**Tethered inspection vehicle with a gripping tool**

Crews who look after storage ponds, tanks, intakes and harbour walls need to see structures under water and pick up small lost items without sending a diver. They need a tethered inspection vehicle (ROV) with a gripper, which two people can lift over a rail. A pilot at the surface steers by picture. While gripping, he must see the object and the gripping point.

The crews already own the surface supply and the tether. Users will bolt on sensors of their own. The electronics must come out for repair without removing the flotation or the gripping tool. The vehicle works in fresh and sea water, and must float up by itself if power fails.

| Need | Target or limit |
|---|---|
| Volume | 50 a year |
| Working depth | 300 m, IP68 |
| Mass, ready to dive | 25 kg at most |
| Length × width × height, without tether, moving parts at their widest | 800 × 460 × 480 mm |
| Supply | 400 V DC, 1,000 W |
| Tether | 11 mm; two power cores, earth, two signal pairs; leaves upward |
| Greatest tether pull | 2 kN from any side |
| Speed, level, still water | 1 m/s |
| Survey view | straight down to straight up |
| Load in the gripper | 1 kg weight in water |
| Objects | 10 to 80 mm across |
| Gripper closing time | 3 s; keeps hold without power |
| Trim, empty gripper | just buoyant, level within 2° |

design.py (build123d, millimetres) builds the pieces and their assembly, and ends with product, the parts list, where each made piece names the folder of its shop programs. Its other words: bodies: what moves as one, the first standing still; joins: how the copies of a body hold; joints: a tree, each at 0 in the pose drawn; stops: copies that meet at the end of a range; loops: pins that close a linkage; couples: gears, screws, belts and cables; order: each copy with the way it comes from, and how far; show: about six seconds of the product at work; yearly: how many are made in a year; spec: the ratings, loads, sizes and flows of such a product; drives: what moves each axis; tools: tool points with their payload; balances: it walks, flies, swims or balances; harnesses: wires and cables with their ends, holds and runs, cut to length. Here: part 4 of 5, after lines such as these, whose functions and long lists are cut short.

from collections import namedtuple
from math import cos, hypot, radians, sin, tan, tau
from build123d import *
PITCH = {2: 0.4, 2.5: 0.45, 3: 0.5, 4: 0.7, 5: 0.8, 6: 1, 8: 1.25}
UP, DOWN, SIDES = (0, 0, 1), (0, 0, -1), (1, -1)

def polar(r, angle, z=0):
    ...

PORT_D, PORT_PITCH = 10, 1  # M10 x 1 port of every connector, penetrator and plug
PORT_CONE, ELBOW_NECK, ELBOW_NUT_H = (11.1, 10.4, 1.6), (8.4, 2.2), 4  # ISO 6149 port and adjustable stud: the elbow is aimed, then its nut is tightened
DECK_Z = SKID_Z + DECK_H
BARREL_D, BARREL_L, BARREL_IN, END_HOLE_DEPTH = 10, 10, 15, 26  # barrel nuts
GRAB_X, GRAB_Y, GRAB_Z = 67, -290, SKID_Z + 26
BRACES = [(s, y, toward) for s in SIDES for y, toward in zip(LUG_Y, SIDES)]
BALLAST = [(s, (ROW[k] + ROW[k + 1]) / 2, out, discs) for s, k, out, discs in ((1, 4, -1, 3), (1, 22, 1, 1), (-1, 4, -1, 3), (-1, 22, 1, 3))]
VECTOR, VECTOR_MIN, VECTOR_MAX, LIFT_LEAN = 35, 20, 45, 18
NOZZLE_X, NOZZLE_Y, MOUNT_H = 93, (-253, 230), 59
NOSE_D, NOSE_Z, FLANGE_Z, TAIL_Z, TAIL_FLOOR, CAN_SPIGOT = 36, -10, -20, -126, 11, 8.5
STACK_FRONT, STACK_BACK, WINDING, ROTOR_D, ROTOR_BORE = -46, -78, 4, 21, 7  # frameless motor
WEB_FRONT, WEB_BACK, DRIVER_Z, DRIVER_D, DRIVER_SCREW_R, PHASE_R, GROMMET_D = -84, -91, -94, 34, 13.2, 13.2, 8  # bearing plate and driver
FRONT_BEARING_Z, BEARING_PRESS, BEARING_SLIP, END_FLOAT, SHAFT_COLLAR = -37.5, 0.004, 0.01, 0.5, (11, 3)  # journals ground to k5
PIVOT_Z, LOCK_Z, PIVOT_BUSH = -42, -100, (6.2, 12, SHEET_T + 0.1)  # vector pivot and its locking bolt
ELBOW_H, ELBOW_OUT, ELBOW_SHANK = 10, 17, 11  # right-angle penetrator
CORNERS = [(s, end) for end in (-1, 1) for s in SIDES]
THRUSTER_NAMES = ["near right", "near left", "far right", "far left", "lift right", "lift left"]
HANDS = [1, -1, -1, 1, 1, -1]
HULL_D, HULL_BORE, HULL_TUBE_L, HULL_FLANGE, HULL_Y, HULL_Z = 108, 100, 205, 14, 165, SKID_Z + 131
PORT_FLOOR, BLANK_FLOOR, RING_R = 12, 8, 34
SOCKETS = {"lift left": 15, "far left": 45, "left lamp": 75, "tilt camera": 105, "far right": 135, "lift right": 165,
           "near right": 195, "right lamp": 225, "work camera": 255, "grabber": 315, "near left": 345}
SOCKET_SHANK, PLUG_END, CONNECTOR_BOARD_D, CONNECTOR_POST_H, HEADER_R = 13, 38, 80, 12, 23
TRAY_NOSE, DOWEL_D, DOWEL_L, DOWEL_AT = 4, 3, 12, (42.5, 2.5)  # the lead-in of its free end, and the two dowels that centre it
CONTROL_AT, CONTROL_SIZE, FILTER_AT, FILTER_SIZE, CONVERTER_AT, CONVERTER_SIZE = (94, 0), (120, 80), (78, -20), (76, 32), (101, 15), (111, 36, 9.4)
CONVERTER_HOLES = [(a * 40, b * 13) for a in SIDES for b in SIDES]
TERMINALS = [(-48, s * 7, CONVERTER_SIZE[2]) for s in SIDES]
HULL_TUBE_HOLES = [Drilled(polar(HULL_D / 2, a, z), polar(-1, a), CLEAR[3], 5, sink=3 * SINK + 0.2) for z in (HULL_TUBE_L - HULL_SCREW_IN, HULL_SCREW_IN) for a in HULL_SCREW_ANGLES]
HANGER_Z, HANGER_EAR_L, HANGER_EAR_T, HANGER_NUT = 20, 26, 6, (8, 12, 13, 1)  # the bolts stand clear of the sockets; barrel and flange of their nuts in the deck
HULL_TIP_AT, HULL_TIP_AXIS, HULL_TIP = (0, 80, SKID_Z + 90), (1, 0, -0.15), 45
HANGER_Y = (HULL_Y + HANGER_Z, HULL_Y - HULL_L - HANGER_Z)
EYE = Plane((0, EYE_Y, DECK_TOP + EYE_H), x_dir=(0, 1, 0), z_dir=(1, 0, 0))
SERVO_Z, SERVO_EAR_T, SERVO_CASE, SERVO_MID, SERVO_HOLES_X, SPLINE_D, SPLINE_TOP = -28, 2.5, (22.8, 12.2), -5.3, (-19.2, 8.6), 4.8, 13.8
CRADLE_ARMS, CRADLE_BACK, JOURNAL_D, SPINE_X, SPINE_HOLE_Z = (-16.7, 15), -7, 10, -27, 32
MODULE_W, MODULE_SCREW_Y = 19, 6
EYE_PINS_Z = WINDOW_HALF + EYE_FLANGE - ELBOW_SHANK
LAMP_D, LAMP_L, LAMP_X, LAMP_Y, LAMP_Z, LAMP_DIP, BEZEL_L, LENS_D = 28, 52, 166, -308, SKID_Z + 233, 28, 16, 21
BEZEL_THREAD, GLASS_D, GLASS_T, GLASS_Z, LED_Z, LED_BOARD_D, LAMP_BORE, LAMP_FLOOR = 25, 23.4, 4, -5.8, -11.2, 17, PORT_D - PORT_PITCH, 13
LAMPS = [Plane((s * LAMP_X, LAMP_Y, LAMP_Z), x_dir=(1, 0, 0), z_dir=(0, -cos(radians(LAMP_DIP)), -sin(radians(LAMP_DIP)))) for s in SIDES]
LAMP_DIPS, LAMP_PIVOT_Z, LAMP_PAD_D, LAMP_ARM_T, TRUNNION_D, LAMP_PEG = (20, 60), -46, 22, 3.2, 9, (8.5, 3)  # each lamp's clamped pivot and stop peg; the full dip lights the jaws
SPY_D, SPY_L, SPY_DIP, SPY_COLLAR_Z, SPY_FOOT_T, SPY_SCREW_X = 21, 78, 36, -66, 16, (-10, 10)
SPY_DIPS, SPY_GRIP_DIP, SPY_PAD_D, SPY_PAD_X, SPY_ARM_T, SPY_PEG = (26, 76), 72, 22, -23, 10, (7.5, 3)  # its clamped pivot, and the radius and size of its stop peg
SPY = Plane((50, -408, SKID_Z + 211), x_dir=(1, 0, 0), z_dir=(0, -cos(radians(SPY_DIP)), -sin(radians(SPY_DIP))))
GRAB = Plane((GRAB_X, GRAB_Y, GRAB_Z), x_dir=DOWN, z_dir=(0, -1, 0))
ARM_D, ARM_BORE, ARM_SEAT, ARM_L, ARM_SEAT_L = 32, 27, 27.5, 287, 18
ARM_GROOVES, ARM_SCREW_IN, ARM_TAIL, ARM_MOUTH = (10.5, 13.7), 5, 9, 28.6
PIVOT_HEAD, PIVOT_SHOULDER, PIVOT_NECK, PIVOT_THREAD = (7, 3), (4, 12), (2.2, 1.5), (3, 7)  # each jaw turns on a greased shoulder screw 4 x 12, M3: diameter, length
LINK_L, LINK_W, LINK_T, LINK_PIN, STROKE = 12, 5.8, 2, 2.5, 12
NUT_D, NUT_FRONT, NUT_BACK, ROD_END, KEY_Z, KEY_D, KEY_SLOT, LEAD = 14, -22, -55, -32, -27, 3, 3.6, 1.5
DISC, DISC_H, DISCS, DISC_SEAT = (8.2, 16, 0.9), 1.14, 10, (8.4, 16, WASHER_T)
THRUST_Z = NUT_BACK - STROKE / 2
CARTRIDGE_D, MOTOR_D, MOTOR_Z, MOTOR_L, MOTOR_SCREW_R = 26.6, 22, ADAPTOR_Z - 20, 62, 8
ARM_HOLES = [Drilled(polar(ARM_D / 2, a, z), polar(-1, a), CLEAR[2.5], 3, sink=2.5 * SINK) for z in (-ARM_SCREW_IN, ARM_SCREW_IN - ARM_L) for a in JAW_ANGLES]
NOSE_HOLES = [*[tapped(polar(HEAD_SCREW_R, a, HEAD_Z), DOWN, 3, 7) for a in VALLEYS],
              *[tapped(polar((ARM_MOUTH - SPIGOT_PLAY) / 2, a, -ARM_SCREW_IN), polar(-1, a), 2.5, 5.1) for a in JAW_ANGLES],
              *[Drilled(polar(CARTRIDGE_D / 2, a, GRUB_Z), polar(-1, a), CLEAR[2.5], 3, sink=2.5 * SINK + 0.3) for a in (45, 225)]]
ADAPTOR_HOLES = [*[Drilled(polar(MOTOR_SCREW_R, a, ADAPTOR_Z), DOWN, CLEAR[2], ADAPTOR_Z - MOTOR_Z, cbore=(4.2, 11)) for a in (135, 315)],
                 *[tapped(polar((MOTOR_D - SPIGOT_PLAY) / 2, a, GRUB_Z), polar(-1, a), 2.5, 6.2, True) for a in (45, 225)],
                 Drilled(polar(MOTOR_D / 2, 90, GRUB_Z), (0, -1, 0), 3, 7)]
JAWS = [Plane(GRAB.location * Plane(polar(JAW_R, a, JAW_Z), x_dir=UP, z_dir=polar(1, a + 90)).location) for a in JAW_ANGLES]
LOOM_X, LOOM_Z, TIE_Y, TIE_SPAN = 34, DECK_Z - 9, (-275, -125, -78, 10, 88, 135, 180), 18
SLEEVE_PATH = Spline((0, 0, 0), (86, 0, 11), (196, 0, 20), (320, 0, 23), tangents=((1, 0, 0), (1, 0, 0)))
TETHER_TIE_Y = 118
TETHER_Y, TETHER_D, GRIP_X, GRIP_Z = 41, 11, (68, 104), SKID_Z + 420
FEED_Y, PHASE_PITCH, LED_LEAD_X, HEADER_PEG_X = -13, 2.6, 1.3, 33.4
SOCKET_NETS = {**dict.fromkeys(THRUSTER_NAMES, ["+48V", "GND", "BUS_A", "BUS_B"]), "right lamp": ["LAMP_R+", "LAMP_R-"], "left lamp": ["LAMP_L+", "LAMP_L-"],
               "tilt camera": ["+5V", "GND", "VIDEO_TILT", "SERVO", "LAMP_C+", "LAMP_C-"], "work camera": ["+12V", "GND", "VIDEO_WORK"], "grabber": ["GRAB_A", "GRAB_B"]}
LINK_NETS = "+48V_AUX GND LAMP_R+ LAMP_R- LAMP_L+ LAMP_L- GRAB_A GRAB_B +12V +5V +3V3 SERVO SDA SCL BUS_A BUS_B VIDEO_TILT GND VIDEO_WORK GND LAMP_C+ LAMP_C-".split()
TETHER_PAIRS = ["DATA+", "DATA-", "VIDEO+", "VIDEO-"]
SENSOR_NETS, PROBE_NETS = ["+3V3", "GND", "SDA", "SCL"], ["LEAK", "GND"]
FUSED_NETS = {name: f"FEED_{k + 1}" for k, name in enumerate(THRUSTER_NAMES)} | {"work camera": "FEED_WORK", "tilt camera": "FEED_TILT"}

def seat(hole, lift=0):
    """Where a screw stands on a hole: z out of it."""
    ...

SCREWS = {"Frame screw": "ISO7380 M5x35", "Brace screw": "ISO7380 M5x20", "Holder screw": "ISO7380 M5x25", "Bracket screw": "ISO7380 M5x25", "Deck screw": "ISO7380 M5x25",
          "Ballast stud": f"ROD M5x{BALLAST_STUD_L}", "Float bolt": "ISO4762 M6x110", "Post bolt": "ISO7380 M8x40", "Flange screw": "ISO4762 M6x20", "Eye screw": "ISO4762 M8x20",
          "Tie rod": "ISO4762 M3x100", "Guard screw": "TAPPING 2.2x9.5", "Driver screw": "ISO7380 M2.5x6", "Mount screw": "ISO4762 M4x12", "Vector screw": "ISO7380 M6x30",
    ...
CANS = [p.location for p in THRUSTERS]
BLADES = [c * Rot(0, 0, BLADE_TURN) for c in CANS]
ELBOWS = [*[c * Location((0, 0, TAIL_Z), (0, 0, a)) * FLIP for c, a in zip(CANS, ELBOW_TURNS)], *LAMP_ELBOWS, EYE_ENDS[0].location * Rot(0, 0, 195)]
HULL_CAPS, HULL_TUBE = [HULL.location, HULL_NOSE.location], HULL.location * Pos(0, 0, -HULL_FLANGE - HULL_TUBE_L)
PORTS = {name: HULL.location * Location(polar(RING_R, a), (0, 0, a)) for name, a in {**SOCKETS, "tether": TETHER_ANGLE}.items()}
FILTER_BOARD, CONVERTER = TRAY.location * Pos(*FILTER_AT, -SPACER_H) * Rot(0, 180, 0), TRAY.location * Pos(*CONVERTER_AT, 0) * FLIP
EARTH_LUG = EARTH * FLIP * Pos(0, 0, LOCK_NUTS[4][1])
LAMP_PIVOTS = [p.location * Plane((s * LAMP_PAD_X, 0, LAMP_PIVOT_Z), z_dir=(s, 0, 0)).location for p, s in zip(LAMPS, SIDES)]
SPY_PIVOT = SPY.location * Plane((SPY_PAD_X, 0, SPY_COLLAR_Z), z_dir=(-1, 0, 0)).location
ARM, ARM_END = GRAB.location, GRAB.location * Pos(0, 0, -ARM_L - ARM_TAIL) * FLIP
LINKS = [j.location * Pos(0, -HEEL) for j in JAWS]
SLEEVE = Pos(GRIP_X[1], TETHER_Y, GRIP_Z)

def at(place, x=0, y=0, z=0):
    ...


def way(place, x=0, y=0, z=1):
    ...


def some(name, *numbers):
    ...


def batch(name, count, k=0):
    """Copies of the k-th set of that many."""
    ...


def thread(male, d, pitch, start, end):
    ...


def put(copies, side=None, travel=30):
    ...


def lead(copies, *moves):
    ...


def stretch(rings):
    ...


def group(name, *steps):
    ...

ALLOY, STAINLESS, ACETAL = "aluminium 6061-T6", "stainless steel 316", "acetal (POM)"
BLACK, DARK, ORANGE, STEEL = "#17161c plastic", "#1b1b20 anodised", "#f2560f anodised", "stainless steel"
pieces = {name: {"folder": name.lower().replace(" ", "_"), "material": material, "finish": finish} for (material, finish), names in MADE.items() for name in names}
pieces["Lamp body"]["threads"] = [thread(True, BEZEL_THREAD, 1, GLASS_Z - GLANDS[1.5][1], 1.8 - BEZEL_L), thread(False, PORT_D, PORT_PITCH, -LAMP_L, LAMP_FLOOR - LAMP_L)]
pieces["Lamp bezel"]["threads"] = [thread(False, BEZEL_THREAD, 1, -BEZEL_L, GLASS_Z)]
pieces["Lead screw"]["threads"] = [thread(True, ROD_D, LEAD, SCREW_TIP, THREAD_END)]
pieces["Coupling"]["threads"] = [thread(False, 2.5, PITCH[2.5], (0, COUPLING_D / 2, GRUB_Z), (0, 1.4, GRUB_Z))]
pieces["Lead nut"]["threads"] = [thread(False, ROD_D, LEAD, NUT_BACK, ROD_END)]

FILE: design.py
pieces |= {name: {"bought": size, "material": STAINLESS, "finish": STEEL} for name, size in {
    **SCREWS, "Wing nut": "DIN315 M5", "Thumb nut": "DIN466 M5", "Vector nut": "DIN466 M6", "Float nut": "ISO7040 M6", "Saddle nut": "ISO7040 M6", "Post nut": "ISO7040 M8", "Propeller nut": "ISO7040 M5",
    "Clip nut": "ISO10511 M4", "Jaw nut": "ISO10511 M3", "Bracket nut": "ISO7040 M5", "Rail nut": "ISO7040 M5", "Propeller washer": "ISO7089 M5", "Earth nut": "ISO4032 M4", "Earth lock nut": "ISO10511 M4",
    "Tray dowel": f"ISO2338 {DOWEL_D}x{DOWEL_L}"}.items()}
pieces |= {f"{name} O-ring": {"bought": f"ORING {size}", "material": "rubber NBR"} for name, size in {
    "Thruster": "35.5x1.5", "Hull": "95x2.5", "Camera": "64x2", "Lamp": "20x1.5", "Grabber": "25x1.5", "Elbow": "8x1.5"}.items()}
pieces |= {f"{name} bearing {ring}": {"bought": f"BEARING {size}"} for name, size in (("Front", 608), ("Rear", 696)) for ring in ("inner", "outer")}
pieces["Camera bracket screw"]["finish"] = pieces["Trunnion screw"]["finish"] = "blackened steel"  # black-oxided 316
pieces |= {name: {"bought": "INSERT M5x8"} for name in ("Brace insert", "Collar insert")} | {"Trunnion insert": {"bought": "INSERT M4x6"}}


def unit(name, material, finish, grams, *threads):
    return {"bought": name, "material": material, "finish": finish, "grams": grams, **({"threads": list(threads)} if threads else {})}


def port(length):
    return thread(True, PORT_D, PORT_PITCH, 0, -length)


THRUSTER_MOTOR = "frameless brushless motor 38 x 32, bore 7, 48 V 5.5 A, 3500 rpm, 0.6 N m water-cooled"
GRABBER_MOTOR = "planetary gear motor 22 mm, 44:1, 12 V 1.6 A, 200 rpm, 0.5 N m"
SERVO, BULLET = "geared tilt servo 23 x 12 x 27, metal gears, 180 degrees, 5 V 0.5 A, 0.18 N m", "underwater bullet camera 21 x 78 with 90 degree lens, 300 m, 12 V 1 W"
THRUST_BEARING = "thrust ball bearing F8-16M, 8 x 16 x 5"
ELBOW = "adjustable right-angle penetrator M10x1 ISO 6149 with lock nut and leads, hard anodised, 300 m, 10 A"
# Every fitting in an aluminium housing is hard anodised aluminium too; hull, thrusters, camera caps, grabber and post carry zinc anodes against their stainless steel
pieces |= {
    "Tie rod": unit("long tie bolt M3 x 100 with socket head", STAINLESS, STEEL, 6, thread(True, 3, PITCH[3], -82, -100)),
    "Barrel nut": unit("barrel nut M5, 10 x 10", STAINLESS, STEEL, 4.8, thread(False, 5, PITCH[5], (-BARREL_D / 2, 0, 0), (BARREL_D / 2, 0, 0))),
    **{f"{name} washer": unit("large washer ISO7093 M6, 18 x 1.6", STAINLESS, STEEL, 2.8) for name in ("Float", "Vector", "Saddle")},
    "Post washer": unit("large washer ISO7093 M8, 24 x 2", STAINLESS, STEEL, 6.3), "Foot washer": unit("thick washer M8, DIN 7349, 8.4 x 21 x 4", STAINLESS, STEEL, 9.2),
    "Eye nut": unit("swivel lifting eye nut M8, 300 kg in any direction", STAINLESS, STEEL, 85, thread(False, 8, PITCH[8], 0, 13)),
    "Hanger nut": unit("flanged knurled press-in nut M5, 8 x 12", STAINLESS, STEEL, 3.8, thread(False, 5, PITCH[5], -HANGER_NUT[1], HANGER_NUT[3])),
    "Trunnion washer": unit("large washer ISO7093 M4, 12 x 1", STAINLESS, STEEL, 0.8),
    "Disc spring": unit("disc spring DIN 2093 A, 16 x 8.2 x 0.9, 1010 N", "spring steel", "blackened steel", 1.05),
    "Pack washer": unit("hardened washer M8, 8.4 x 16 x 1.6", "steel C45", "steel", 1.8),
    "Spring washer": unit("spring lock washer M6, DIN 127 B, 6.1 x 11.8 x 1.6", STAINLESS, STEEL, 0.9),
    **{name: unit("spring lock washer M4, DIN 127 B, 4.1 x 7.6 x 0.9", STAINLESS, STEEL, 0.2) for name in ("Earth washer", "Trunnion spring washer")},
    "Dip washer": unit("large washer ISO7093 M5, 15 x 1.2", STAINLESS, STEEL, 1.5),
    "Dip spring washer": unit("spring lock washer M5, DIN 127 B, 5.1 x 9.2 x 1.2", STAINLESS, STEEL, 0.4),
    "Vector bolt": unit("carriage bolt M6 x 35, DIN 603, A4", STAINLESS, STEEL, 11, thread(True, 6, PITCH[6], -17, -35)),
    "Jaw bolt": unit("shoulder screw 4 x 12, M3, A4", STAINLESS, STEEL, 2.4, thread(True, 3, PITCH[3], -PIVOT_SHOULDER[1] - PIVOT_NECK[1], -PIVOT_SHOULDER[1] - PIVOT_THREAD[1])),
    "Limiter": unit("flanged compression limiter for M3, 4.5 x 6.5", STAINLESS, STEEL, 0.5),
    "Bore circlip": unit("bore circlip without lugs 22 x 1, groove 23 x 1.1", "spring steel", "blackened steel", 0.8),
    "Shaft circlip": unit("shaft circlip without lugs 8 x 0.8, groove 7.6 x 0.9", "spring steel", "blackened steel", 0.2),
    **{f"{name} anode": unit("sacrificial zinc anode 14 x 16 with M5 stud", "zinc", "zinc", 20, thread(True, 5, PITCH[5], 0, -7)) for name in ("Hull", "Post")},
    "Button anode": unit("sacrificial zinc button anode 10 x 5 for an M3 screw", "zinc", "zinc", 2.5),
    "Grabber anode": unit("sacrificial zinc ring anode 30 x 19.5 x 5", "zinc", "zinc", 14),
    "Drive pin": unit("slotted spring pin ISO 8752 2.5 x 12, heavy duty", STAINLESS, STEEL, 0.3) | {"flexible": True},
    "Cross pin": unit("slotted spring pin ISO 8752 3 x 24, heavy duty", STAINLESS, STEEL, 0.8) | {"flexible": True},
    "Link pin": unit("slotted spring pin ISO 8752 2.5 x 6, heavy duty", STAINLESS, STEEL, 0.14) | {"flexible": True},
    "Tether grip": unit("braided cable grip with eye for 11 mm cable, 2 kN", "polyurethane", "#2a2630 rubber", 30),
    "Tether sleeve": unit("chafe sleeve, soft polyurethane hose 16.5 x 11.2", "TPU", "#2a2630 rubber", 35),
    "Stator": unit(THRUSTER_MOTOR, "laminated silicon steel, copper", "copper", 190), "Rotor": unit(THRUSTER_MOTOR, "steel ring with neodymium magnets", "nickel", 65),
    "Phase grommet": unit("insulating bush, nylon, 7 x 8 x 7", "PA6", "white plastic", 0.1),
    "Shaft seal": unit("spring-loaded rotary shaft seal 8 x 22 x 7, FKM on a stainless case, PTFE-faced lip, 40 bar", "rubber FKM", "black rubber", 5),
    "Inner seal": unit("spring-loaded rotary shaft seal 8 x 16 x 5, FKM on a stainless case, PTFE-faced lip, 40 bar", "rubber FKM", "black rubber", 2),
    "Elbow penetrator": unit(ELBOW, "aluminium", BLACK, 9, thread(True, PORT_D, PORT_PITCH, -ELBOW_NECK[1], -ELBOW_SHANK), thread(True, PORT_D, PORT_PITCH, 1.2, ELBOW_NUT_H + 1)),
    "Elbow lock nut": unit(ELBOW, "aluminium", DARK, 1, thread(False, PORT_D, PORT_PITCH, 1, ELBOW_NUT_H)),
    "Grabber penetrator": unit("bulkhead penetrator M10x1 with boot, face seal and leads, hard anodised, 300 m, 10 A", "aluminium", BLACK, 18, port(ARM_TAIL)),
    "Bulkhead socket": unit("coded wet-mate bulkhead socket M10x1 with face seal and leads, hard anodised, 300 m, 10 A", "aluminium", DARK, 8, port(PORT_FLOOR), thread(True, 12, 1, 15, 5)),
    "Tether socket": unit("wet-mate bulkhead socket M10x1, 7 leads, hard anodised, 600 V 10 A", "aluminium", DARK, 8, port(PORT_FLOOR), thread(True, 12, 1, 15, 5)),
    "Cable plug": unit("coded moulded wet-mate plug M12 with hexagon locking sleeve, 10 A", "polyurethane", BLACK, 10, thread(False, 12, 1, 7, 15)),
    "Tether plug": unit("moulded wet-mate plug M12, 7 pins, 600 V 10 A", "polyurethane", BLACK, 12, thread(False, 12, 1, 7, 15)),
    "Depth sensor": unit("pressure and temperature sensor 30 bar, I2C, M10x1 with face seal and leads, hard anodised", "aluminium", DARK, 7, port(PORT_FLOOR)),
    "Vent plug": unit("vacuum test plug M10x1 with face seal, hard anodised", "aluminium", DARK, 5, port(9)),
    "Converter": unit("isolated DC bus converter 400 V to 48 V, 1750 W, chassis mount 111 x 36 x 9.4", "aluminium", DARK, 145,
                      *[thread(False, 3, PITCH[3], (x, y, 0), (x, y, 7)) for x, y in CONVERTER_HOLES], *[thread(False, 4, PITCH[4], (x, y, z), (x, y, z - 7)) for x, y, z in TERMINALS]),
    "Board post": unit("spacer sleeve 3.2 x 6 x 12", "aluminium", "aluminium", 0.7),
    "Board spacer": unit("spacer sleeve 3.2 x 6 x 5", "aluminium", "aluminium", 0.3),
    "Tilt servo": unit(SERVO, "pa6, glass-filled", BLACK, 12.7), "Tilt servo output": unit(SERVO, "brass", "brass", 0.7, thread(False, 2, PITCH[2], 7, 0)),
    "Camera module": unit("colour camera module 19 x 19 with 90 degree lens, 5 V 0.2 A", "aluminium", BLACK, 10,
                          *[thread(False, 2, PITCH[2], (CRADLE_BACK, s * MODULE_SCREW_Y, 0), (CRADLE_BACK + 4, s * MODULE_SCREW_Y, 0)) for s in SIDES]),
    "Lamp glass": unit("borosilicate window 23.4 x 4", "glass", "clear", 4),
    "Work camera": unit(BULLET, "aluminium", "#142a66 paint", 55), "Work camera port": unit(BULLET, "glass", "clear", 1), "Work camera elbow": unit(BULLET, STAINLESS, STEEL, 6),
    "Gear motor": unit(GRABBER_MOTOR, "steel", "steel", 120, *[thread(False, 2, PITCH[2], (*h.at[:2], 0), (*h.at[:2], -4)) for h in ADAPTOR_HOLES[:2]]),
    "Gear motor shaft": unit(GRABBER_MOTOR, "steel C45", "steel", 2),
    "Thrust bearing cage": unit(THRUST_BEARING, "bearing steel 100Cr6", "steel", 2.6), "Thrust bearing washer": unit(THRUST_BEARING, "bearing steel 100Cr6", "steel", 1.4),
    "Rod seal": unit("hydraulic rod seal 8 x 14 x 4, polyurethane u-cup, 400 bar", "TPU", "blue rubber", 0.4)}
pieces["Locking sleeve"] = unit(pieces["Elbow penetrator"]["bought"], ACETAL, "#f2560f plastic", 3)

PROPELLERS = [f"{'Right' if hand > 0 else 'Left'} propeller-{HANDS[:k + 1].count(hand)}" for k, hand in enumerate(HANDS)]
MOUNTS = batch("Vector mount", 4) + batch("Lift mount", 2)
BRACE_COPIES = ["Right brace-1", "Left brace-1", "Left brace-2", "Right brace-2"]
AHEAD, ASTERN, RIGHT, LEFT = (0, -1, 0), (0, 1, 0), (1, 0, 0), (-1, 0, 0)
# Screws, studs, bezels and the eye nut that run in metal without a lock nut get medium thread lock, which joins has no word for
bodies, joins, joints, drives, stops, order = {"frame": []}, [], [], [], [], []
order += [group(f"elbow {n}", put([f"Elbow penetrator-{n}", f"Elbow lock nut-{n}", *[f"Locking sleeve-{n - 6}"] * (n in (7, 8))]), stretch([f"Elbow O-ring-{n}"])) for n in range(1, len(ELBOWS) + 1)]

for k, (name, place) in enumerate(zip(THRUSTER_NAMES, CANS)):
    n, out, back, top = k + 1, way(place), way(place, z=-1), way(place, 0, 1, 0)
    bodies[f"{name} propeller"] = [PROPELLERS[k], *[f"{p}-{n}" for p in ("Thruster shaft", "Rotor", "Front bearing inner", "Rear bearing inner", "Shaft circlip", "Drive pin", "Hub core", "Propeller washer", "Propeller nut")]]
    joins += [[f"{a}-{n}", f"{b}-{n}", how] for a, b, how in (
        ("Stator", "Thruster tube", "glue"), ("Bearing plate", "Thruster tube", "glue"), ("Rotor", "Thruster shaft", "glue"), ("Shaft seal", "Front cap", "press"),
        ("Front bearing inner", "Thruster shaft", "press"), ("Rear bearing inner", "Thruster shaft", "press"), ("Drive pin", "Thruster shaft", "press"),
        ("Inner seal", "Front cap", "press"), ("Bore circlip", "Front cap", "snap"), ("Shaft circlip", "Thruster shaft", "snap"), ("Phase grommet", "Bearing plate", "glue"))]
    joins.append([PROPELLERS[k], f"Hub core-{n}", "overmould"])
    if k < 4:
        turn = -CORNERS[k][0] * CORNERS[k][1]
        bodies[f"{name} thruster"] = [MOUNTS[k], *[c for p, count in {
            "Thruster tube": 1, "Front cap": 1, "Tail cap": 1, "Thruster O-ring": 4, "Bearing plate": 1, "Stator": 1, "Front bearing outer": 1, "Rear bearing outer": 1, "Shaft seal": 1,
            "Driver board": 1, "Driver screw": 2, "Elbow penetrator": 1, "Nozzle": 1, "Tie rod": 2, "Guard": 1, "Guard screw": 4, "Mount screw": 2, "Vector washer": 2,
            "Spring washer": 2, "Vector screw": 1, "Vector bolt": 1, "Vector nut": 1, "Pivot bush": 1, "Phase grommet": 1, "Inner seal": 1, "Backing ring": 1, "Bore circlip": 1, "Limiter": 2,
            "Elbow lock nut": 1, "Elbow O-ring": 1, "Button anode": 1, "Button anode screw": 1}.items() for c in batch(p, count, k)]]
        joints.append({"name": f"{name} vector", "type": "hinge", "on": "frame", "moves": f"{name} thruster", "at": at(place, 0, MOUNT_H, PIVOT_Z), "axis": [0, 0, -turn],
                       "range": [VECTOR_MIN - VECTOR, VECTOR_MAX - VECTOR], "holds_by": [MOUNTS[k], "Deck-1"]})
        stops += [{"joint": f"{name} vector", "at": a - VECTOR, "between": [f"Vector bolt-{n}", "Deck-1"]} for a in (VECTOR_MIN, VECTOR_MAX)]
    joints.append({"name": f"{name} propeller", "type": "hinge", "on": f"{name} thruster" if k < 4 else "frame", "moves": f"{name} propeller", "at": at(place, z=FRONT_BEARING_Z), "axis": out})
    drives.append({"joint": f"{name} propeller", "by": [f"Stator-{n}", f"Rotor-{n}"], "rated": 0.6, "peak": 1.2, "speed": 3500 * 6})
    rings = batch("Thruster O-ring", 4, k)
    order += [
        group(f"{name} shaft", put(f"Thruster shaft-{n}"), put([f"Front bearing inner-{n}", f"Front bearing outer-{n}"], back, 65), put(f"Shaft circlip-{n}", back, 55)),
        group(f"{name} rotor", put(f"Front cap-{n}"), stretch(rings[:2]), put(f"@{name} shaft", back, 60), put(f"Bore circlip-{n}", back, 55), put(f"Rotor-{n}", back, 50),
              put([f"Rear bearing inner-{n}", f"Rear bearing outer-{n}"], back, 10), put(f"Inner seal-{n}", out, 45), put(f"Backing ring-{n}", out, 40), put(f"Shaft seal-{n}", out, 40)),
        group(f"{name} tail", put(f"Tail cap-{n}"), stretch(rings[2:]), put(f"@elbow {n}", back, 15), put(f"Button anode-{n}", back, 20), put(f"Button anode screw-{n}", back, 25)),
        group(f"{name} propeller", put(f"Hub core-{n}"), put(PROPELLERS[k], out)),
        group(f"{name} thruster", put(f"Thruster tube-{n}"), put(f"Bearing plate-{n}", out, 70), put(f"Phase grommet-{n}", back, 25),
              put(f"Stator-{n}", out, 60), put(f"Driver board-{n}", back, 25),
              put(batch("Driver screw", 2, k), back), put(f"@{name} rotor", out, 65), put(f"@{name} tail", back, 15),
              put(f"Nozzle-{n}", out, 45), put(batch("Limiter", 2, k), out, 45), put(batch("Tie rod", 2, k), out, 140),
              lead(f"Drive pin-{n}", way(BLADES[k], 14, 0, 0), way(place, z=40)), put(f"@{name} propeller", out), put(f"Propeller washer-{n}", out, 15),
              put(f"Propeller nut-{n}", out, 15), put(f"Guard-{n}", out, 10), put(batch("Guard screw", 4, k), out, 18), put(MOUNTS[k], top, 45), put(batch("Mount screw", 2, k), top, 50))]

# hull
joins += [[copy, "Connector cap-1", "press"] for copy in batch("Tray dowel", 2)] + [[copy, "Deck-1", "press"] for copy in batch("Hanger nut", 4)]
order += [
    group("tray", put("Tray-1"), put("Earth washer-1", UP), put("Earth stud-1", UP), put("Earth nut-1", DOWN),
          put("Converter-1", DOWN), put(batch("Converter screw", 4), UP), put(batch("Board spacer", 4), UP), put("Control board-1", UP), put(batch("Board screw", 4), UP),
          put(batch("Board spacer", 4, 1), DOWN), put("Filter board-1", DOWN), put(batch("Board screw", 4, 1), DOWN), put("Tray probe-1", AHEAD), put(batch("Probe screw", 2, 1), AHEAD)),
    group("blank cap", put("Blank cap-1"), stretch(batch("Hull O-ring", 2, 1))),
    group("hull", put("Connector cap-1"), put(batch("Tray dowel", 2), AHEAD, 12), stretch(batch("Hull O-ring", 2)), put([*batch("Bulkhead socket", 11), "Tether socket-1", "Depth sensor-1"], ASTERN, 40),
          put(batch("Board post", 3), AHEAD), put("Connector board-1", AHEAD), put(batch("Post screw", 3), AHEAD),
          put(batch("Board spacer", 2, 4), AHEAD), put("Cap probe-1", AHEAD), put(batch("Probe screw", 2), AHEAD), put("@tray", AHEAD), put(batch("Tray screw", 2), AHEAD, 15),
          put(["Earth lock nut-1", *batch("Terminal screw", 2)], DOWN), put("Hull tube-1", AHEAD, HULL_TUBE_L + 5), put("@blank cap", AHEAD),
          *[put(f"Hull screw-{k + 1}", way(HULL_TUBE * seat(h)), 12) for k, h in enumerate(HULL_TUBE_HOLES)], put("Vent plug-1", ASTERN),
          put("Hull anode-1", LEFT))]

# tilting camera
bodies["camera"] = ["Camera cradle-1", "Camera module-1", "Tilt servo output-1", *batch("Cradle screw", 3), "Light board-1", *batch("Light screw", 2), "Lens hood-1"]
joins.append(["Lens hood-1", "Camera module-1", "glue"])
joins.append(["Tilt servo output-1", "Camera cradle-1", "press"])
joints.append({"name": "camera tilt", "type": "hinge", "on": "frame", "moves": "camera", "at": at(EYE), "axis": RIGHT, "range": [-90, 90]})
drives.append({"joint": "camera tilt", "by": ["Tilt servo-1", "Tilt servo output-1"], "rated": 0.06, "peak": 0.18, "speed": 60})
order += [
    group("cradle", put("Camera chassis-1"), lead("Camera cradle-1", (-5, 0, 0), (0, 0, 45)), put(["Tilt servo-1", "Tilt servo output-1"], LEFT),
          put(batch("Servo screw", 2), LEFT), put("Cradle screw-1", RIGHT, 75), put("Camera module-1", ASTERN, 35), put(some("Cradle screw", 2, 3), AHEAD, 8),
          put("Light board-1", ASTERN), put(batch("Light screw", 2), ASTERN), put("Lens hood-1", ASTERN)),
    group("vent cap", put("Camera cap-2"), stretch(batch("Camera O-ring", 2, 1))),
    group("tilt camera", put("Camera cap-1"), stretch(batch("Camera O-ring", 2)), put("@elbow 9", RIGHT), put("@cradle", LEFT), put(batch("Chassis screw", 2), LEFT, 18),
          put("Camera window-1", LEFT, 105), put("@vent cap", LEFT), put("Vent plug-2", LEFT), put("Camera cheek-1", RIGHT), put(batch("Cheek screw", 2), RIGHT),
          put("Camera cheek-2", LEFT), put(batch("Cheek screw", 2, 1), LEFT),
          *[put(f"{name}-{n}", side) for n, side in ((7, RIGHT), (8, LEFT)) for name in ("Button anode", "Button anode screw")])]

# lamps and work camera
SPY_COPIES = ["Work camera-1", "Work camera port-1", "Work camera elbow-1"]
bodies["work camera"] = ["Work camera collar-1", *SPY_COPIES, "Pinch screw-3", "Collar insert-1", "Dip washer-1", "Dip spring washer-1", "Dip screw-1"]
joins += [["Work camera-1", "Work camera collar-1", "clamp"], ["Collar insert-1", "Work camera collar-1", "press"]]
joints.append({"name": "work camera dip", "type": "hinge", "on": "frame", "moves": "work camera", "at": at(SPY_PIVOT), "axis": RIGHT, "range": [a - SPY_DIP for a in SPY_DIPS],
               "holds_by": ["Work camera collar-1", "Work camera bracket-1"]})
stops += [{"joint": "work camera dip", "at": a - SPY_DIP, "between": ["Work camera collar-1", "Work camera bracket-1"]} for a in SPY_DIPS]
order.append(group("work camera", put("Work camera collar-1"), put("Collar insert-1", LEFT, 12), put(SPY_COPIES, way(SPY), 40), put("Pinch screw-3", RIGHT, 16), put("Work camera bracket-1", LEFT),
                   put("Dip washer-1", LEFT), put("Dip spring washer-1", LEFT), put("Dip screw-1", LEFT)))
for n, (side, place, pivot, s) in enumerate(zip(("right", "left"), LAMPS, LAMP_PIVOTS, SIDES), 1):
    out, pair = way(place), [f"{side.title()} lamp {name}-1" for name in ("collar", "bracket")]
    bodies[f"{side} lamp"] = [pair[0], *[f"Elbow {p}-{6 + n}" for p in ("penetrator", "lock nut", "O-ring")], *[f"Trunnion {p}-{n}" for p in ("insert", "washer", "spring washer", "screw")],
                              *[f"{p}-{n}" for p in ("Lamp body", "Lamp bezel", "LED board", "Lamp glass", "Lamp O-ring", "Locking sleeve", "Pinch screw")]]
    joins += [[f"LED board-{n}", f"Lamp body-{n}", "glue"], [f"Lamp body-{n}", pair[0], "clamp"], [f"Trunnion insert-{n}", pair[0], "press"]]
    joints.append({"name": f"{side} lamp dip", "type": "hinge", "on": "frame", "moves": f"{side} lamp", "at": at(pivot), "axis": RIGHT, "range": [a - LAMP_DIP for a in LAMP_DIPS], "holds_by": pair})
    stops += [{"joint": f"{side} lamp dip", "at": a - LAMP_DIP, "between": pair} for a in LAMP_DIPS]
    order += [group(f"lamp collar {n}", put(pair[0]), put(f"Trunnion insert-{n}", (s, 0, 0), 12)),
              group(f"lamp {n}", put(f"Lamp body-{n}"), put(f"@elbow {6 + n}", way(place, z=-1)), put(f"LED board-{n}", out), put(f"Lamp O-ring-{n}", out),
                    put(f"Lamp glass-{n}", out), put(f"Lamp bezel-{n}", out), put(f"@lamp collar {n}", out, 60), put(f"Pinch screw-{n}", (-s, 0, 0), 16),
                    put(pair[1], (s, 0, 0), 15))]

# grabber
bodies["lead screw"] = ["Lead screw-1", "Coupling-1", "Gear motor shaft-1", "Grub screw-1", *batch("Thrust bearing washer", 2)]
bodies["push rod"] = ["Push rod-1", "Lead nut-1", "Cross pin-1", *batch("Link pin", 3, 1)]
SCREW_TURN = 360 * STROKE / 2 / LEAD
joints += [{"name": "grabber screw", "type": "hinge", "on": "frame", "moves": "lead screw", "at": at(GRAB, z=THRUST_Z), "axis": ASTERN, "range": [-SCREW_TURN, SCREW_TURN]},
           {"name": "grabber rod", "type": "slide", "on": "frame", "moves": "push rod", "at": at(GRAB), "axis": AHEAD, "range": [-STROKE / 2, STROKE / 2]}]
drives.append({"joint": "grabber screw", "by": ["Gear motor-1", "Gear motor shaft-1"], "rated": 0.5, "peak": 0.75, "speed": 200 * 6})
stops += [{"joint": "grabber rod", "at": s * STROKE / 2, "between": ["Lead nut-1", copy]} for s, copy in zip(SIDES, ("Grabber nose-1", "Pack washer-1"))]
joins += [["Cross pin-1", "Push rod-1", "press"], ["Cross pin-1", "Lead nut-1", "press"], ["Grabber tube-1", "Clamp saddle-1", "clamp"], ["Grabber tube-1", "Clamp cap-1", "clamp"]]
joins.append(["Rod seal-1", "Grabber nose-1", "press"])  # held by its outer lip, with the groove's end play to the bush
loops, jaw_steps, pivot_steps = [], [], []
for k, place in enumerate(JAWS):
    n, axis = k + 1, way(place)
    bodies[f"jaw {n}"], bodies[f"link {n}"] = [f"Jaw-{n}", f"Link pin-{n}"], [f"Jaw link-{n}"]
    joins += [[f"Link pin-{n}", f"Jaw-{n}", "press"], [f"Link pin-{n + 3}", "Push rod-1", "press"]]
    joints += [{"name": f"jaw {n}", "type": "hinge", "on": "frame", "moves": f"jaw {n}", "at": at(place), "axis": axis},
               {"name": f"link {n}", "type": "hinge", "on": f"jaw {n}", "moves": f"link {n}", "at": at(LINKS[k]), "axis": axis}]
    loops.append({"between": [f"link {n}", "push rod"], "at": at(LINKS[k], -LINK_L), "axis": axis})
    jaw_steps += [put(f"Jaw link-{n}", way(place, 0, 1, 0), 12), put(f"Link pin-{n + 3}", axis, 12), put(f"Jaw-{n}", way(place, 0, 1, 0), 12), put(f"Link pin-{n}", axis, 12)]
    pivot_steps += [put(f"Jaw bolt-{n}", way(place, z=-1), 24), put(f"Jaw nut-{n}", axis, 10)]
grabber_screws = [put(f"Grabber screw-{k + 1}", way(ARM * seat(h)), 10) for k, h in enumerate(ARM_HOLES + NOSE_HOLES[-2:])]
# For fitting, the nut is run back against the front pack; that shortens the drive by the preload until the adaptor's screws are in
order += [
    group("grabber drive", put("Motor adaptor-1"), put(["Gear motor-1", "Gear motor shaft-1"], ASTERN), put(batch("Motor screw", 2), AHEAD), put("Coupling-1", AHEAD),
          put("Grub screw-1", way(GRAB, 0, 1, 0), 12), *[put(copy, AHEAD) for copy in ("Pack washer-2", *batch("Disc spring", DISCS, 1))],
          put(["Thrust bearing cage-2", "Thrust bearing washer-2"], AHEAD), put("Lead screw-1", AHEAD), put(["Thrust bearing cage-1", "Thrust bearing washer-1"], AHEAD, 45),
          *[put(copy, AHEAD, 40) for copy in (*batch("Disc spring", DISCS)[::-1], "Pack washer-1", "Lead nut-1")]),
    group("jaws", put("Push rod-1"), *jaw_steps),
    group("grabber tail", put("Grabber tail-1"), stretch(batch("Grabber O-ring", 2, 1)), put("Grabber penetrator-1", ASTERN), put("Grabber anode-1", ASTERN, 55), put(batch("Anode screw", 2), ASTERN, 55)),
    group("grabber", put("Grabber nose-1"), stretch(batch("Grabber O-ring", 2)), put("@grabber drive", ASTERN, 105), *grabber_screws[6:], put("Rod seal-1", AHEAD),
          put("Guide bush-1", AHEAD), put("Grabber head-1", AHEAD), put(batch("Head screw", 3), AHEAD, 55), put("@jaws", AHEAD, 90), put("Cross pin-1", DOWN), *pivot_steps,
          put("Grabber tube-1", ASTERN, 190), put("@grabber tail", ASTERN), *grabber_screws[:6])]

# frame
# The inserts are knurled and set hot, the grip's eye is lashed through the eye nut, and the sleeve is taped to the grip
joins += [[f"Brace insert-{k + 1}", BRACE_COPIES[k % 4], "press"] for k in range(8)] + [["Tether grip-1", "Eye nut-1", "linked"], ["Tether sleeve-1", "Tether grip-1", "glue"]]
order += [group(f"brace {k + 1}", put(copy), put(f"Brace insert-{k + 1}", (BRACES[k][0], 0, 0), 12), put(f"Brace insert-{k + 5}", UP, 12)) for k, copy in enumerate(BRACE_COPIES)]
order += [group(f"cross member {k + 1}", put(f"Cross member-{k + 1}"), put(batch("Barrel nut", 2, 2 + k) + batch("Barrel nut", 2, 6 + k), UP)) for k in range(2)]

order += [group(f"side {k + 1}", put(f"Lift bracket-{k + 1}"), put(f"@{THRUSTER_NAMES[4 + k]} thruster", (-s, 0, 0)), put(batch("Wedge screw", 2, k), (s, 0, 0)),
                put(f"Side plate-{k + 1}", (s, 0, 0)), put(batch("Bracket screw", 2, k), (s, 0, 0)), put(batch("Bracket nut", 2, k), (-s, 0, 0), 12)) for k, s in enumerate(SIDES)]
order += [group("post", put("Eye post-1"), put("Eye screw-1", DOWN, 105), put("Eye nut-1", UP), put("Post foot-1", DOWN), put(batch("Flange screw", 6), UP), put("Post anode-1", UP))]
order += [put("Deck-1"), put(batch("Hanger nut", 4), UP), put(batch("Barrel nut", 4) + batch("Barrel nut", 4, 2), UP), put("@tilt camera", UP), put(batch("Deck screw", 4), DOWN),
          *[put(f"@{name} thruster", DOWN, 160) for name in THRUSTER_NAMES[:4]], put(batch("Pivot bush", 4), UP),
          *[put(copy, way(c, CORNERS[k][0] * -CORNERS[k][1], 0, 0), 25) for k, c in enumerate(CANS[:4]) for copy in (f"Vector washer-{2 * k + 2}", f"Spring washer-{2 * k + 2}", f"Vector nut-{k + 1}")],
          put(batch("Vector washer", 8)[::2], UP), put(batch("Spring washer", 8)[::2], UP), put(batch("Vector screw", 4) + batch("Vector bolt", 4), UP, 40),
          *[put(f"@brace {n}", DOWN) for n in range(1, 5)], put(batch("Brace screw", 4, 1), UP),
          put(batch("Foot washer", 3), UP), put("@post", UP), put(batch("Post bolt", 3), UP, 45), put(batch("Post washer", 3), DOWN, 15), put(batch("Post nut", 3), DOWN, 15),
          put("@side 1", RIGHT, 150), put(batch("Frame screw", 4) + batch("Brace screw", 2), RIGHT, 40), put("@cross member 1", LEFT), put("@cross member 2", LEFT),
          put(batch("Frame screw", 4, 1), RIGHT, 40), put("@side 2", LEFT, 150), put(batch("Frame screw", 8, 1) + batch("Brace screw", 2, 1), LEFT, 40),
          *[put(f"Rail {name}-{k + 1}", (s * side, 0, 0), 20) for k, s in enumerate(SIDES) for name, side in (("screw", 1), ("nut", -1))], put(batch("Edge screw", 2), AHEAD, 16)]
weights = iter(batch("Ballast weight", sum(b[3] for b in BALLAST)))
for k, (s, _, out, discs) in enumerate(BALLAST):
    order += [group(f"ballast {k + 1}", put(f"Ballast holder-{k + 1}"), put(f"Ballast stud-{k + 1}", (0, -out, 0), 135), put(f"Wing nut-{k + 5}", (0, -out, 0), 120),
                    *[put(next(weights), (0, out, 0), 80) for _ in range(discs)], put(f"Wing nut-{k + 1}", (0, out, 0))),
              put(f"@ballast {k + 1}", (-s, 0, 0)), put(batch("Holder screw", 2, k), (s, 0, 0))]
order += [put("Clamp saddle-1", DOWN), put(["Saddle bolt-1", "Clamp stud-1"], DOWN, 60), put("Saddle washer-1", UP, 12), put("Saddle nut-1", UP, 12), put("@grabber", DOWN, 40), put("Clamp cap-1", DOWN, 40),
          put(["Clamp screw-1", "Thumb nut-1"], DOWN, 35),
          lead("@hull", (-19, -121, -119), (0, 0, -120)) | {"turn": {"at": HULL_TIP_AT, "axis": HULL_TIP_AXIS, "angle": HULL_TIP}}]
for k, (s, off) in enumerate(zip(SIDES, (24, 12))):
    order += [lead(f"Hull hanger-{k + 1}", (0, off * s, 0), (0, 0, -90)), put(batch("Hanger screw", 2, k), (0, s, 0), 15), put(batch("Hanger bolt", 2, k), DOWN, 20)]
for k, s in enumerate(SIDES):
    order += [put(f"@lamp {k + 1}", AHEAD, 110), put(f"Clip screw-{k + 1}", (s, 0, 0), 35), put(f"Clip nut-{k + 1}", (-s, 0, 0), 12),
              *[put(f"Trunnion {name}-{k + 1}", (s, 0, 0), 25) for name in ("washer", "spring washer", "screw")]]
order += [put("@work camera", AHEAD), put(batch("Camera bracket screw", 2), AHEAD), put(batch("Cable plug", 11), ASTERN, 10), put("Float-1", UP, 130),
          put(batch("Float spacer", 4), UP, 130), put(batch("Float washer", 4), UP, 40), put(batch("Float bolt", 4), UP, 150),
          *[lead(batch("Float nut", 2, k), (0, 0, -22), (110 * s, 0, 0)) for k, s in enumerate(SIDES)],
          {"put": ["Tether grip-1"], "in_place": "tied"}, put("Tether sleeve-1", RIGHT), put("Tether plug-1", ASTERN, 10)]

# Rails
#   400 V 2.5 A  surface unit, tether, filter board (fuse 3.15 A, which is 25 A behind the converter).
#                The stop button at the surface opens both poles, which cuts every drive.
#                The tether's earth core ends on the tray's stud; bare screw seats bond tray, caps and tube. No other housing holds more than 48 V.
#   48 V 20 A    converter, connector board; the controller shares this current out among the thrusters. Fuses in clips: 7 A to each thruster, 2 A to the control board.
#                The converter's leads bear 40 A and the board 36 A, which is all that the converter gives, so neither depends on the controller.
#   12 V 3 A, 5 V 2 A, 3.3 V 0.5 A  regulators on the control board. Fuses on the connector board: 0.5 A to the work camera, 1 A to the tilting camera.
# Loads
#   six thrusters, 48 V 5.5 A: driver board in each tail, commanded over RS-485; right and left loom, then feed and phase leads
#   grabber motor, 12 V 1.6 A: bridge U10 with current limit; U4 reads its shunt and switches it off after 0.1 s of stall; left loom, grabber leads
#   two lamps, 0.38 A: dimmers U11 and U12; right and left loom, lamp leads
#   tilt servo and camera, 5 V 0.7 A: controller U4 and video switch U8; its light, 0.1 A: dimmer U13; right loom, tilt camera leads
#   work camera, 12 V 0.1 A: video switch U8; right loom
#   depth sensor: plugged into the connector board, I2C through the link. Compass and gyro with accelerometer: on the control board.
#   two leak probes: probe leads to U4, whose alarm has the surface unit open both poles
#   tether pairs: isolated by transceiver U6 (2.5 kV) and baseband video transformer T1 (10 Hz to 6 MHz, 1.5 kV)
CORES = {"+48V": ("red", 5.5), "+48V_AUX": ("red", 1.2), "+12V": ("yellow", 0.1), "+5V": ("red", 0.7), "+3V3": ("orange", 0.01), "BUS_A": ("white", 0.05), "BUS_B": ("blue", 0.05),
         "GRAB_A": ("brown", 1.6), "GRAB_B": ("blue", 1.6), "SERVO": ("orange", 0.01), "SDA": ("grey", 0.01), "SCL": ("violet", 0.01), "VIDEO_TILT": ("yellow", 0.02),
         "VIDEO_WORK": ("white", 0.02), "LEAK": ("white", 0.01), **{f"LAMP_{side}{pole}": (colour, amps) for side, amps in zip("RLC", (0.38, 0.38, 0.1)) for pole, colour in (("+", "red"), ("-", "blue"))},
         "HV+": ("red", 2.5), "HV-": ("blue", 2.5), "PE": ("green-yellow", 0), **{net: (colour, 0.05) for net, colour in zip(TETHER_PAIRS, ("white", "violet", "orange", "grey"))}}


def core(net, nets):
    """Colour and current of a net; ground returns the largest current beside it."""
    return CORES.get(net) or ("black", max(CORES[n][1] for n in nets if n in CORES))


def wires(nets, start, end, *sizes, first=1):
    return [[net, f"{start}.{first + k}", f"{end}.{k + 1}", f"{sizes[k * len(sizes) // len(nets)]} {core(net, nets)[0]}", core(net, nets)[1]] for k, net in enumerate(nets)]


def cable(kind, d, start, end, nets):
    return {"kind": kind, "d": d, "from": start, "to": end, "cores": [[net, str(k + 1), str(k + 1), *core(net, nets)] for k, net in enumerate(nets)]}


def leads(copy, place, point, out, row=(1, 0, 0), pitch=1.5, by="lead"):
    return {"on": copy, "by": by, "at": at(place, *point), "out": way(place, *out), "row": way(place, *row), "pitch": pitch}


def moulded_on(copy, place, point, out):
    return {"on": copy, "by": "mould", "at": at(place, *point), "out": way(place, *out)}


def coil(place, r, z0, z1, start, turn):
    """Points of a service loop about z."""
    count = abs(turn) // 60
    return [at(place, *polar(r, start + turn * k / count, z0 + (z1 - z0) * k / count)) for k in range(count + 1)]


def from_plug(name):
    """Points of a lead's bow from its plug up to the first tie."""
    x, y, z = at(PORTS[name], z=PLUG_END)
    rise = LOOM_Z - z
    return [[0.7 * x, y + 0.42 * rise, z + 0.2 * rise], [0.4 * x + (10 if x > 0 else -10), y + 0.5 * rise, z + 0.55 * rise], [LOOM_X * (0.8 if x > 0 else -0.8), y + 0.2 * rise, LOOM_Z - 4]]


THRUSTER_CABLE, LAMP_CABLE = ("4x0.75 PUR cable, two twisted pairs", 6.2), ("2x0.34 PUR cable", 4.4)
LEAD_KINDS = {**dict.fromkeys(THRUSTER_NAMES, THRUSTER_CABLE), "right lamp": LAMP_CABLE, "left lamp": LAMP_CABLE, "grabber": ("2x0.75 PUR cable", 6.2),
              "tilt camera": ("6x0.14 screened PUR cable", 4.8), "work camera": ("3x0.14 screened PUR cable", 3.6)}
LEAD_ENDS = {name: moulded_on(f"Elbow penetrator-{k + 1}", ELBOWS[k], (ELBOW_OUT, 0, ELBOW_H), RIGHT) for k, name in enumerate([*THRUSTER_NAMES, "right lamp", "left lamp", "tilt camera"])}
LEAD_ENDS |= {"work camera": moulded_on("Work camera elbow-1", SPY, (0, -8, -SPY_L - 6), AHEAD), "grabber": moulded_on("Grabber penetrator-1", ARM_END, (0, 0, 50), UP)}
BOWS = {"lift": 155, "far": 130, "near": 185, "left": 120, "tilt": 120, "right": 205, "work": 220, "grabber": 210}  # by the first word of the lead's name
LOOM_DROPS = {"right": (2, 4.2, 5.5, 5.5, 7, 8, 8), "left": (None, 2.4, 6.4, 6.4, 7.2, 8.1, 8.1)}  # half the bundle at each tie
harnesses = []
for s, side in zip(SIDES, ("right", "left")):
    branches = {f"far {side}": ["t5", 190, [s * 45, 98, 220], [s * 85, 74, 214], [s * 130, 88, 210]],
                f"lift {side}": ["t4", 190, [s * 42, 62, 224], [s * 92, 44, 212], [s * 132, 10, 182]],
                f"near {side}": ["t2", 174, [s * 52, -120, 220], [s * 92, -128, 208], [s * 130, -120, 208]],
                f"{side} lamp": ["t1", 229, [s * 45, -152, 230], [s * 66, -182, 240], [s * 72, -208, 266], [s * 88, -246, 291], [s * 118, -262, 294]]}
    branches |= {"work camera": ["t0", 90, [45, -304, 230], [50, -320, 245]],
                 "tilt camera": ["t4", 270, [40, 56, 229], [66, 42, 228], [88, 75, 242], [82, 115, 266], [71, 185, 286]]} if s > 0 else {
        "grabber": ["t2", 198, [-56, -104, 226], [-104, -96, 216], [-136, -94, 192], [-143, -99, 163], "brace", 268, [-62, -55, 90], [-28, -48, 63], [10, -36, 43], [41, -6, 38], "boot",
                    260, [43, 85, 24], [32, 125, 19], [46, 158, 19], [70, 152, 24], [74, 110, 32]]}
    ties = {f"t{k}": {"tie": "Deck-1", "at": [s * LOOM_X, y, DECK_Z - drop], "along": ASTERN} for k, (y, drop) in enumerate(zip(TIE_Y, LOOM_DROPS[side])) if drop}
    grabber_ties = {} if s > 0 else {"brace": {"tie": BRACE_COPIES[2], "at": [-126, -93, 140], "along": [-0.65, -0.45, 0.6]},
                                     "boot": {"tie": "Grabber penetrator-1", "at": [GRAB_X - 12, 35, GRAB_Z - 5], "along": [0, 1, -0.1]}}
    plugs = {f"{name} plug": {"on": f"Bulkhead socket-{n}", "drawn": f"Cable plug-{n}", "by": f"M12 {'' if 'camera' in name else 'power '}{len(SOCKET_NETS[name])}", "at": at(PORTS[name], z=PLUG_END), "out": ASTERN,
                              "keyed": "a key position of its own for each kind of unit, and a numbered sleeve"} for n, name in enumerate(SOCKETS, 1) if name in branches}
    harnesses.append({
        "name": f"{side.title()} loom", "after": "Cable plug-1", "ends": plugs | {name: LEAD_ENDS[name] for name in branches}, "holds": ties | grabber_ties,
        "runs": [*[[f"{name} plug", BOWS[name.split()[0]], *from_plug(name), "t6"] for name in branches], *[[*run, name] for name, run in branches.items()],
                 *[[a, ties[b]["at"][1] - ties[a]["at"][1] + 0.5, b] for a, b in zip(ties, list(ties)[1:])]],
        "cables": [cable(*LEAD_KINDS[name], f"{name} plug", name, SOCKET_NETS[name]) for name in branches]})

harnesses.append({
    "name": "Tether", "after": "Tether plug-1",
    "ends": {"hull": {"on": "Tether socket-1", "drawn": "Tether plug-1", "by": "M12 power 7", "at": at(PORTS["tether"], z=PLUG_END), "out": ASTERN},
             "surface": {"by": "open", "at": at(SLEEVE, *SLEEVE_PATH @ 1 + (6, 0, 0)), "out": LEFT}},
    "holds": {"deck": {"tie": "Deck-1", "at": [0, TETHER_TIE_Y, DECK_Z - TETHER_D / 2 - 0.2], "along": ASTERN},
              "grip": {"by": "Tether grip-1", "at": [sum(GRIP_X) / 2, TETHER_Y, GRIP_Z], "along": RIGHT},
              **{f"s{k}": {"by": "Tether sleeve-1", "at": at(SLEEVE, *SLEEVE_PATH @ (k / 4)), "along": way(SLEEVE, *SLEEVE_PATH % (k / 4))} for k in (1, 2, 3)}},
    "runs": [["hull", 280, [-4, 250, 130], [0, 262, 172], [0, 230, 219], [0, HANGER_Y[0], LOOM_Z], "deck"],
             ["deck", 340, [0, 85, 234], [0, 52, 255], [0, TETHER_Y, 300], [-3, TETHER_Y, 370], [-4, TETHER_Y, 412], [22, TETHER_Y, 438], "grip"],
             ["grip", 98.5, "s1", 80.4, "s2", 80.4, "s3", 86.4, "surface"]],
    "cables": [cable("7x0.75 buoyant PUR tether cable 600 V, three twisted pairs and earth", TETHER_D, "hull", "surface", ["HV+", "HV-", *TETHER_PAIRS, "PE"])]})

for n, (name, place) in enumerate(zip(THRUSTER_NAMES, CANS), 1):
    harnesses += [
        {"name": f"{name.capitalize()} phases", "after": f"Driver board-{n}", "runs": [["motor", 13, "driver"]],
         "ends": {"motor": leads(f"Stator-{n}", place, (0, PHASE_R, STACK_BACK - WINDING), DOWN, LEFT, PHASE_PITCH), "driver": {"board": f"Driver board-{n}", "ref": "J2", "out": way(place)}},
         "wires": [[phase, f"motor.{k}", f"driver.{k}", f"AWG20 PTFE {colour}", 5.5] for k, (phase, colour) in enumerate(zip("UVW", ("brown", "black", "grey")), 1)]},
        {"name": f"{name.capitalize()} feed", "after": f"Driver screw-{2 * n}", "runs": [["driver", 75, *coil(place, 10.5, DRIVER_Z - 11, DRIVER_Z - 14, -55, 240), "cap"]],
         "ends": {"cap": leads(f"Elbow penetrator-{n}", place, (0, 0, TAIL_Z + ELBOW_SHANK), UP), "driver": {"board": f"Driver board-{n}", "ref": "J1"}},
         "wires": wires(SOCKET_NETS[name], "cap", "driver", "AWG20 PTFE", "AWG28 PTFE")}]
for n, (side, place) in enumerate(zip(("Right", "Left"), LAMPS), 1):
    harnesses.append({"name": f"{side} lamp leads", "after": f"@elbow {6 + n}", "runs": [["elbow", 78, *coil(place, 3, ELBOW_SHANK - LAMP_L + 6, LED_Z - 6, 0, 1140), "leds"]],
                      "ends": {"elbow": leads(f"Elbow penetrator-{6 + n}", place, (0, 0, ELBOW_SHANK - LAMP_L), UP), "leds": {"board": f"LED board-{n}", "ref": "J1", "out": way(place, z=-1)}},
                      "wires": [[f"LAMP_{side[0]}+>LED+", "elbow.1", "leds.1", "AWG28 PTFE red", 0.38], [f"LAMP_{side[0]}->LED-", "elbow.2", "leds.2", "AWG28 PTFE blue", 0.38]]})

# Each unit's own leads are threaded to the elbow and soldered to its six cups, which are numbered as the cores outside
CUPS = {net: (str(k + 1), at(EYE, *polar(2.2, 60 * k + 210, EYE_PINS_Z))) for k, net in enumerate(SOCKET_NETS["tilt camera"])}
SPINE_HOLDS = {name: {"by": "glue", "on": "Camera chassis-1", "at": at(EYE, SPINE_X - 1.3, 0, z), "along": RIGHT} for name, z in (("g1", 18), ("g2", -14))}
for name, nets, size, amps, end, run in (
        ("camera", ["+5V", "GND", "VIDEO_TILT"], "AWG30", 0.2, leads("Camera module-1", EYE, (-1.5, 0, MODULE_W / 2), UP, ASTERN, 0.9), [44]),
        ("light", ["LAMP_C+", "LAMP_C-"], "AWG30", 0.1, {"board": "Light board-1", "ref": "J1", "out": AHEAD}, [45, at(EYE, 1.5, 0, 25), at(EYE, 1.5, 0, 15)]),
        ("servo", ["+5V", "GND", "SERVO"], "AWG28", 0.5, leads("Tilt servo-1", EYE, (SERVO_MID - SERVO_CASE[0] / 2, 0, SERVO_Z - 7), LEFT, ASTERN, 1),
         [56, at(EYE, -8, 0, 38), at(EYE, SPINE_X + 2, 0, SPINE_HOLE_Z), "g1", 33, "g2", 31, at(EYE, SPINE_X - 1, 0, SERVO_Z - 2)])):
    harnesses.append({"name": f"Tilt {name} leads", "after": "Chassis screw-1", "holds": SPINE_HOLDS if name == "servo" else {},
                      "runs": [{"via": ["elbow", *run, name], **({} if name == "servo" else {"cover": "sleeve"})}],
                      "ends": {"elbow": {"on": "Elbow penetrator-9", "by": "solder", "at": at(EYE, z=EYE_PINS_Z), "out": LEFT, "pins": dict(CUPS[net] for net in nets)}, name: end},
                      "wires": [[net, f"elbow.{CUPS[net][0]}", f"{name}.{k}", f"{size} silicone {core(net, nets)[0]}", min(amps, core(net, nets)[1])] for k, net in enumerate(nets, 1)]})

harnesses += [
    {"name": "Grabber leads", "after": "Grabber tube-1", "runs": [["motor", 190, *coil(GRAB, 9, MOTOR_Z - MOTOR_L - 18, 36 - ARM_L, 0, 720), "tail"]],
     "ends": {"motor": leads("Gear motor-1", GRAB, (0, 0, MOTOR_Z - MOTOR_L), DOWN, pitch=3), "tail": leads("Grabber penetrator-1", GRAB, (0, 0, -ARM_L), UP, pitch=3, by="solder")},
     "wires": wires(SOCKET_NETS["grabber"], "tail", "motor", "AWG22 PTFE")},
    {"name": "Tether leads", "after": "Tray screw-1",
     "ends": {"socket": leads("Tether socket-1", PORTS["tether"], (0, 0, -SOCKET_SHANK), DOWN, ASTERN, 1.3), "filter": {"board": "Filter board-1", "ref": "J1", "keyed": "by its length", "fitted_in_place": True},
              "control": {"board": "Control board-1", "ref": "J2", "fitted_in_place": True}, "earth": {"on": "Earth stud-1", "by": "ring M4", "at": at(EARTH_LUG), "out": ASTERN, "row": DOWN}},
     "runs": [{"via": ["socket", 62, "filter"], "cover": "sleeve"}, {"via": ["socket", 75, [-11, 128, 113], [-15, 112, 126], [-21, 104, 141], "control"], "cover": "twisted"}, ["socket", 50, "earth"]],
     "wires": [["HV+", "socket.1", "filter.1", "AWG20 PTFE 600 V red", 2.5], ["HV-", "socket.2", "filter.3", "AWG20 PTFE 600 V blue", 2.5],
               *wires(TETHER_PAIRS, "socket", "control", "AWG26 PTFE 600 V", first=3), ["PE", "socket.7", "earth.1", "0.75 mm2 PTFE green-yellow"]]},

    {"name": "Converter input", "after": "Board screw-8", "runs": [{"via": ["filter", 38, "converter"], "cover": "twisted"}],
     "ends": {"filter": {"board": "Filter board-1", "ref": "J2", "keyed": "by its length"},
              "converter": leads("Converter-1", CONVERTER, (CONVERTER_SIZE[0] / 2 - 7, CONVERTER_SIZE[1] / 2, CONVERTER_SIZE[2] / 2), ASTERN, LEFT, 3)},
     "wires": [["HV-", "filter.1", "converter.1", "AWG20 PTFE 600 V blue", 2.5], ["+400V", "filter.3", "converter.2", "AWG20 PTFE 600 V red", 2.5]]},
    {"name": "Converter output", "after": "Tray screw-1", "runs": [["board", 58, "minus"], ["board", 61, "plus"]],
     "ends": {"board": {"board": "Connector board-1", "ref": "J1"},
              **{pole: {"on": "Converter-1", "by": "ring M4", "mm2": 10, "at": at(CONVERTER, *p), "out": ASTERN, "row": DOWN}  # tubular crimp lugs for 10 mm2 and M4
                 for pole, p in zip(("minus", "plus"), TERMINALS)}},
     "wires": [["GND", "minus.1", "board.1", "10 mm2 PTFE black", 36], ["+48V", "plus.1", "board.2", "10 mm2 PTFE red", 36]]},
    {"name": "Cap probe leads", "after": "Tray screw-1", "wires": wires(PROBE_NETS, "probe", "control", "AWG26 PTFE"),
     "runs": [{"via": ["probe", 100, [12, 112, 101], [30, 111, 114], [33, 110, 135], [29, 102, 156], "control"], "cover": "twisted", "dressed": True}],
     "ends": {"probe": {"board": "Cap probe-1", "ref": "J1", "out": AHEAD}, "control": {"board": "Control board-1", "ref": "J5"}}},
    {"name": "Tray probe leads", "after": "Probe screw-4", "wires": wires(PROBE_NETS, "probe", "control", "AWG26 PTFE"),
     "runs": [{"via": ["probe", 72, [8, -41, 120], [19, -39, 138], [22, -30, 156], "control"], "cover": "twisted", "dressed": True}],
     "ends": {"probe": {"board": "Tray probe-1", "ref": "J1", "out": AHEAD}, "control": {"board": "Control board-1", "ref": "J4"}}},
    {"name": "Link", "after": "Tray screw-1", "runs": [["cap", 38, "control"]], "wires": wires(LINK_NETS, "cap", "control", "AWG26 PTFE"),
     "ends": {"cap": {"board": "Connector board-1", "ref": "J2"}, "control": {"board": "Control board-1", "ref": "J1"}}}]
for n, (name, nets) in enumerate(((name, SOCKET_NETS[name]) for name in SOCKETS), 1):
    sizes, length, rise = (("AWG20 PTFE", "AWG26 PTFE"), 60, 28) if name in THRUSTER_NAMES else (("AWG24 PTFE",), 50, 20)
    board_z = -PORT_FLOOR - CONNECTOR_POST_H
    harnesses.append({"name": f"{name.capitalize()} pigtail", "after": "Post screw-1", "wires": wires(nets, "socket", "board", *sizes),
                      "ends": {"socket": leads(f"Bulkhead socket-{n}", PORTS[name], (0, 0, -SOCKET_SHANK), DOWN, ASTERN, 5.6 / max(4, len(nets))),
                               "board": {"board": "Connector board-1", "ref": f"J{n + 10}", "keyed": "by its length", "fitted_in_place": True}},
                      "runs": [["socket", length, at(PORTS[name], 0, 0, board_z - 6), at(PORTS[name], -5, 0, board_z - rise), "board"]]})
    if name in FUSED_NETS:
        harnesses[-1]["wires"][0][0] += f">{FUSED_NETS[name]}"
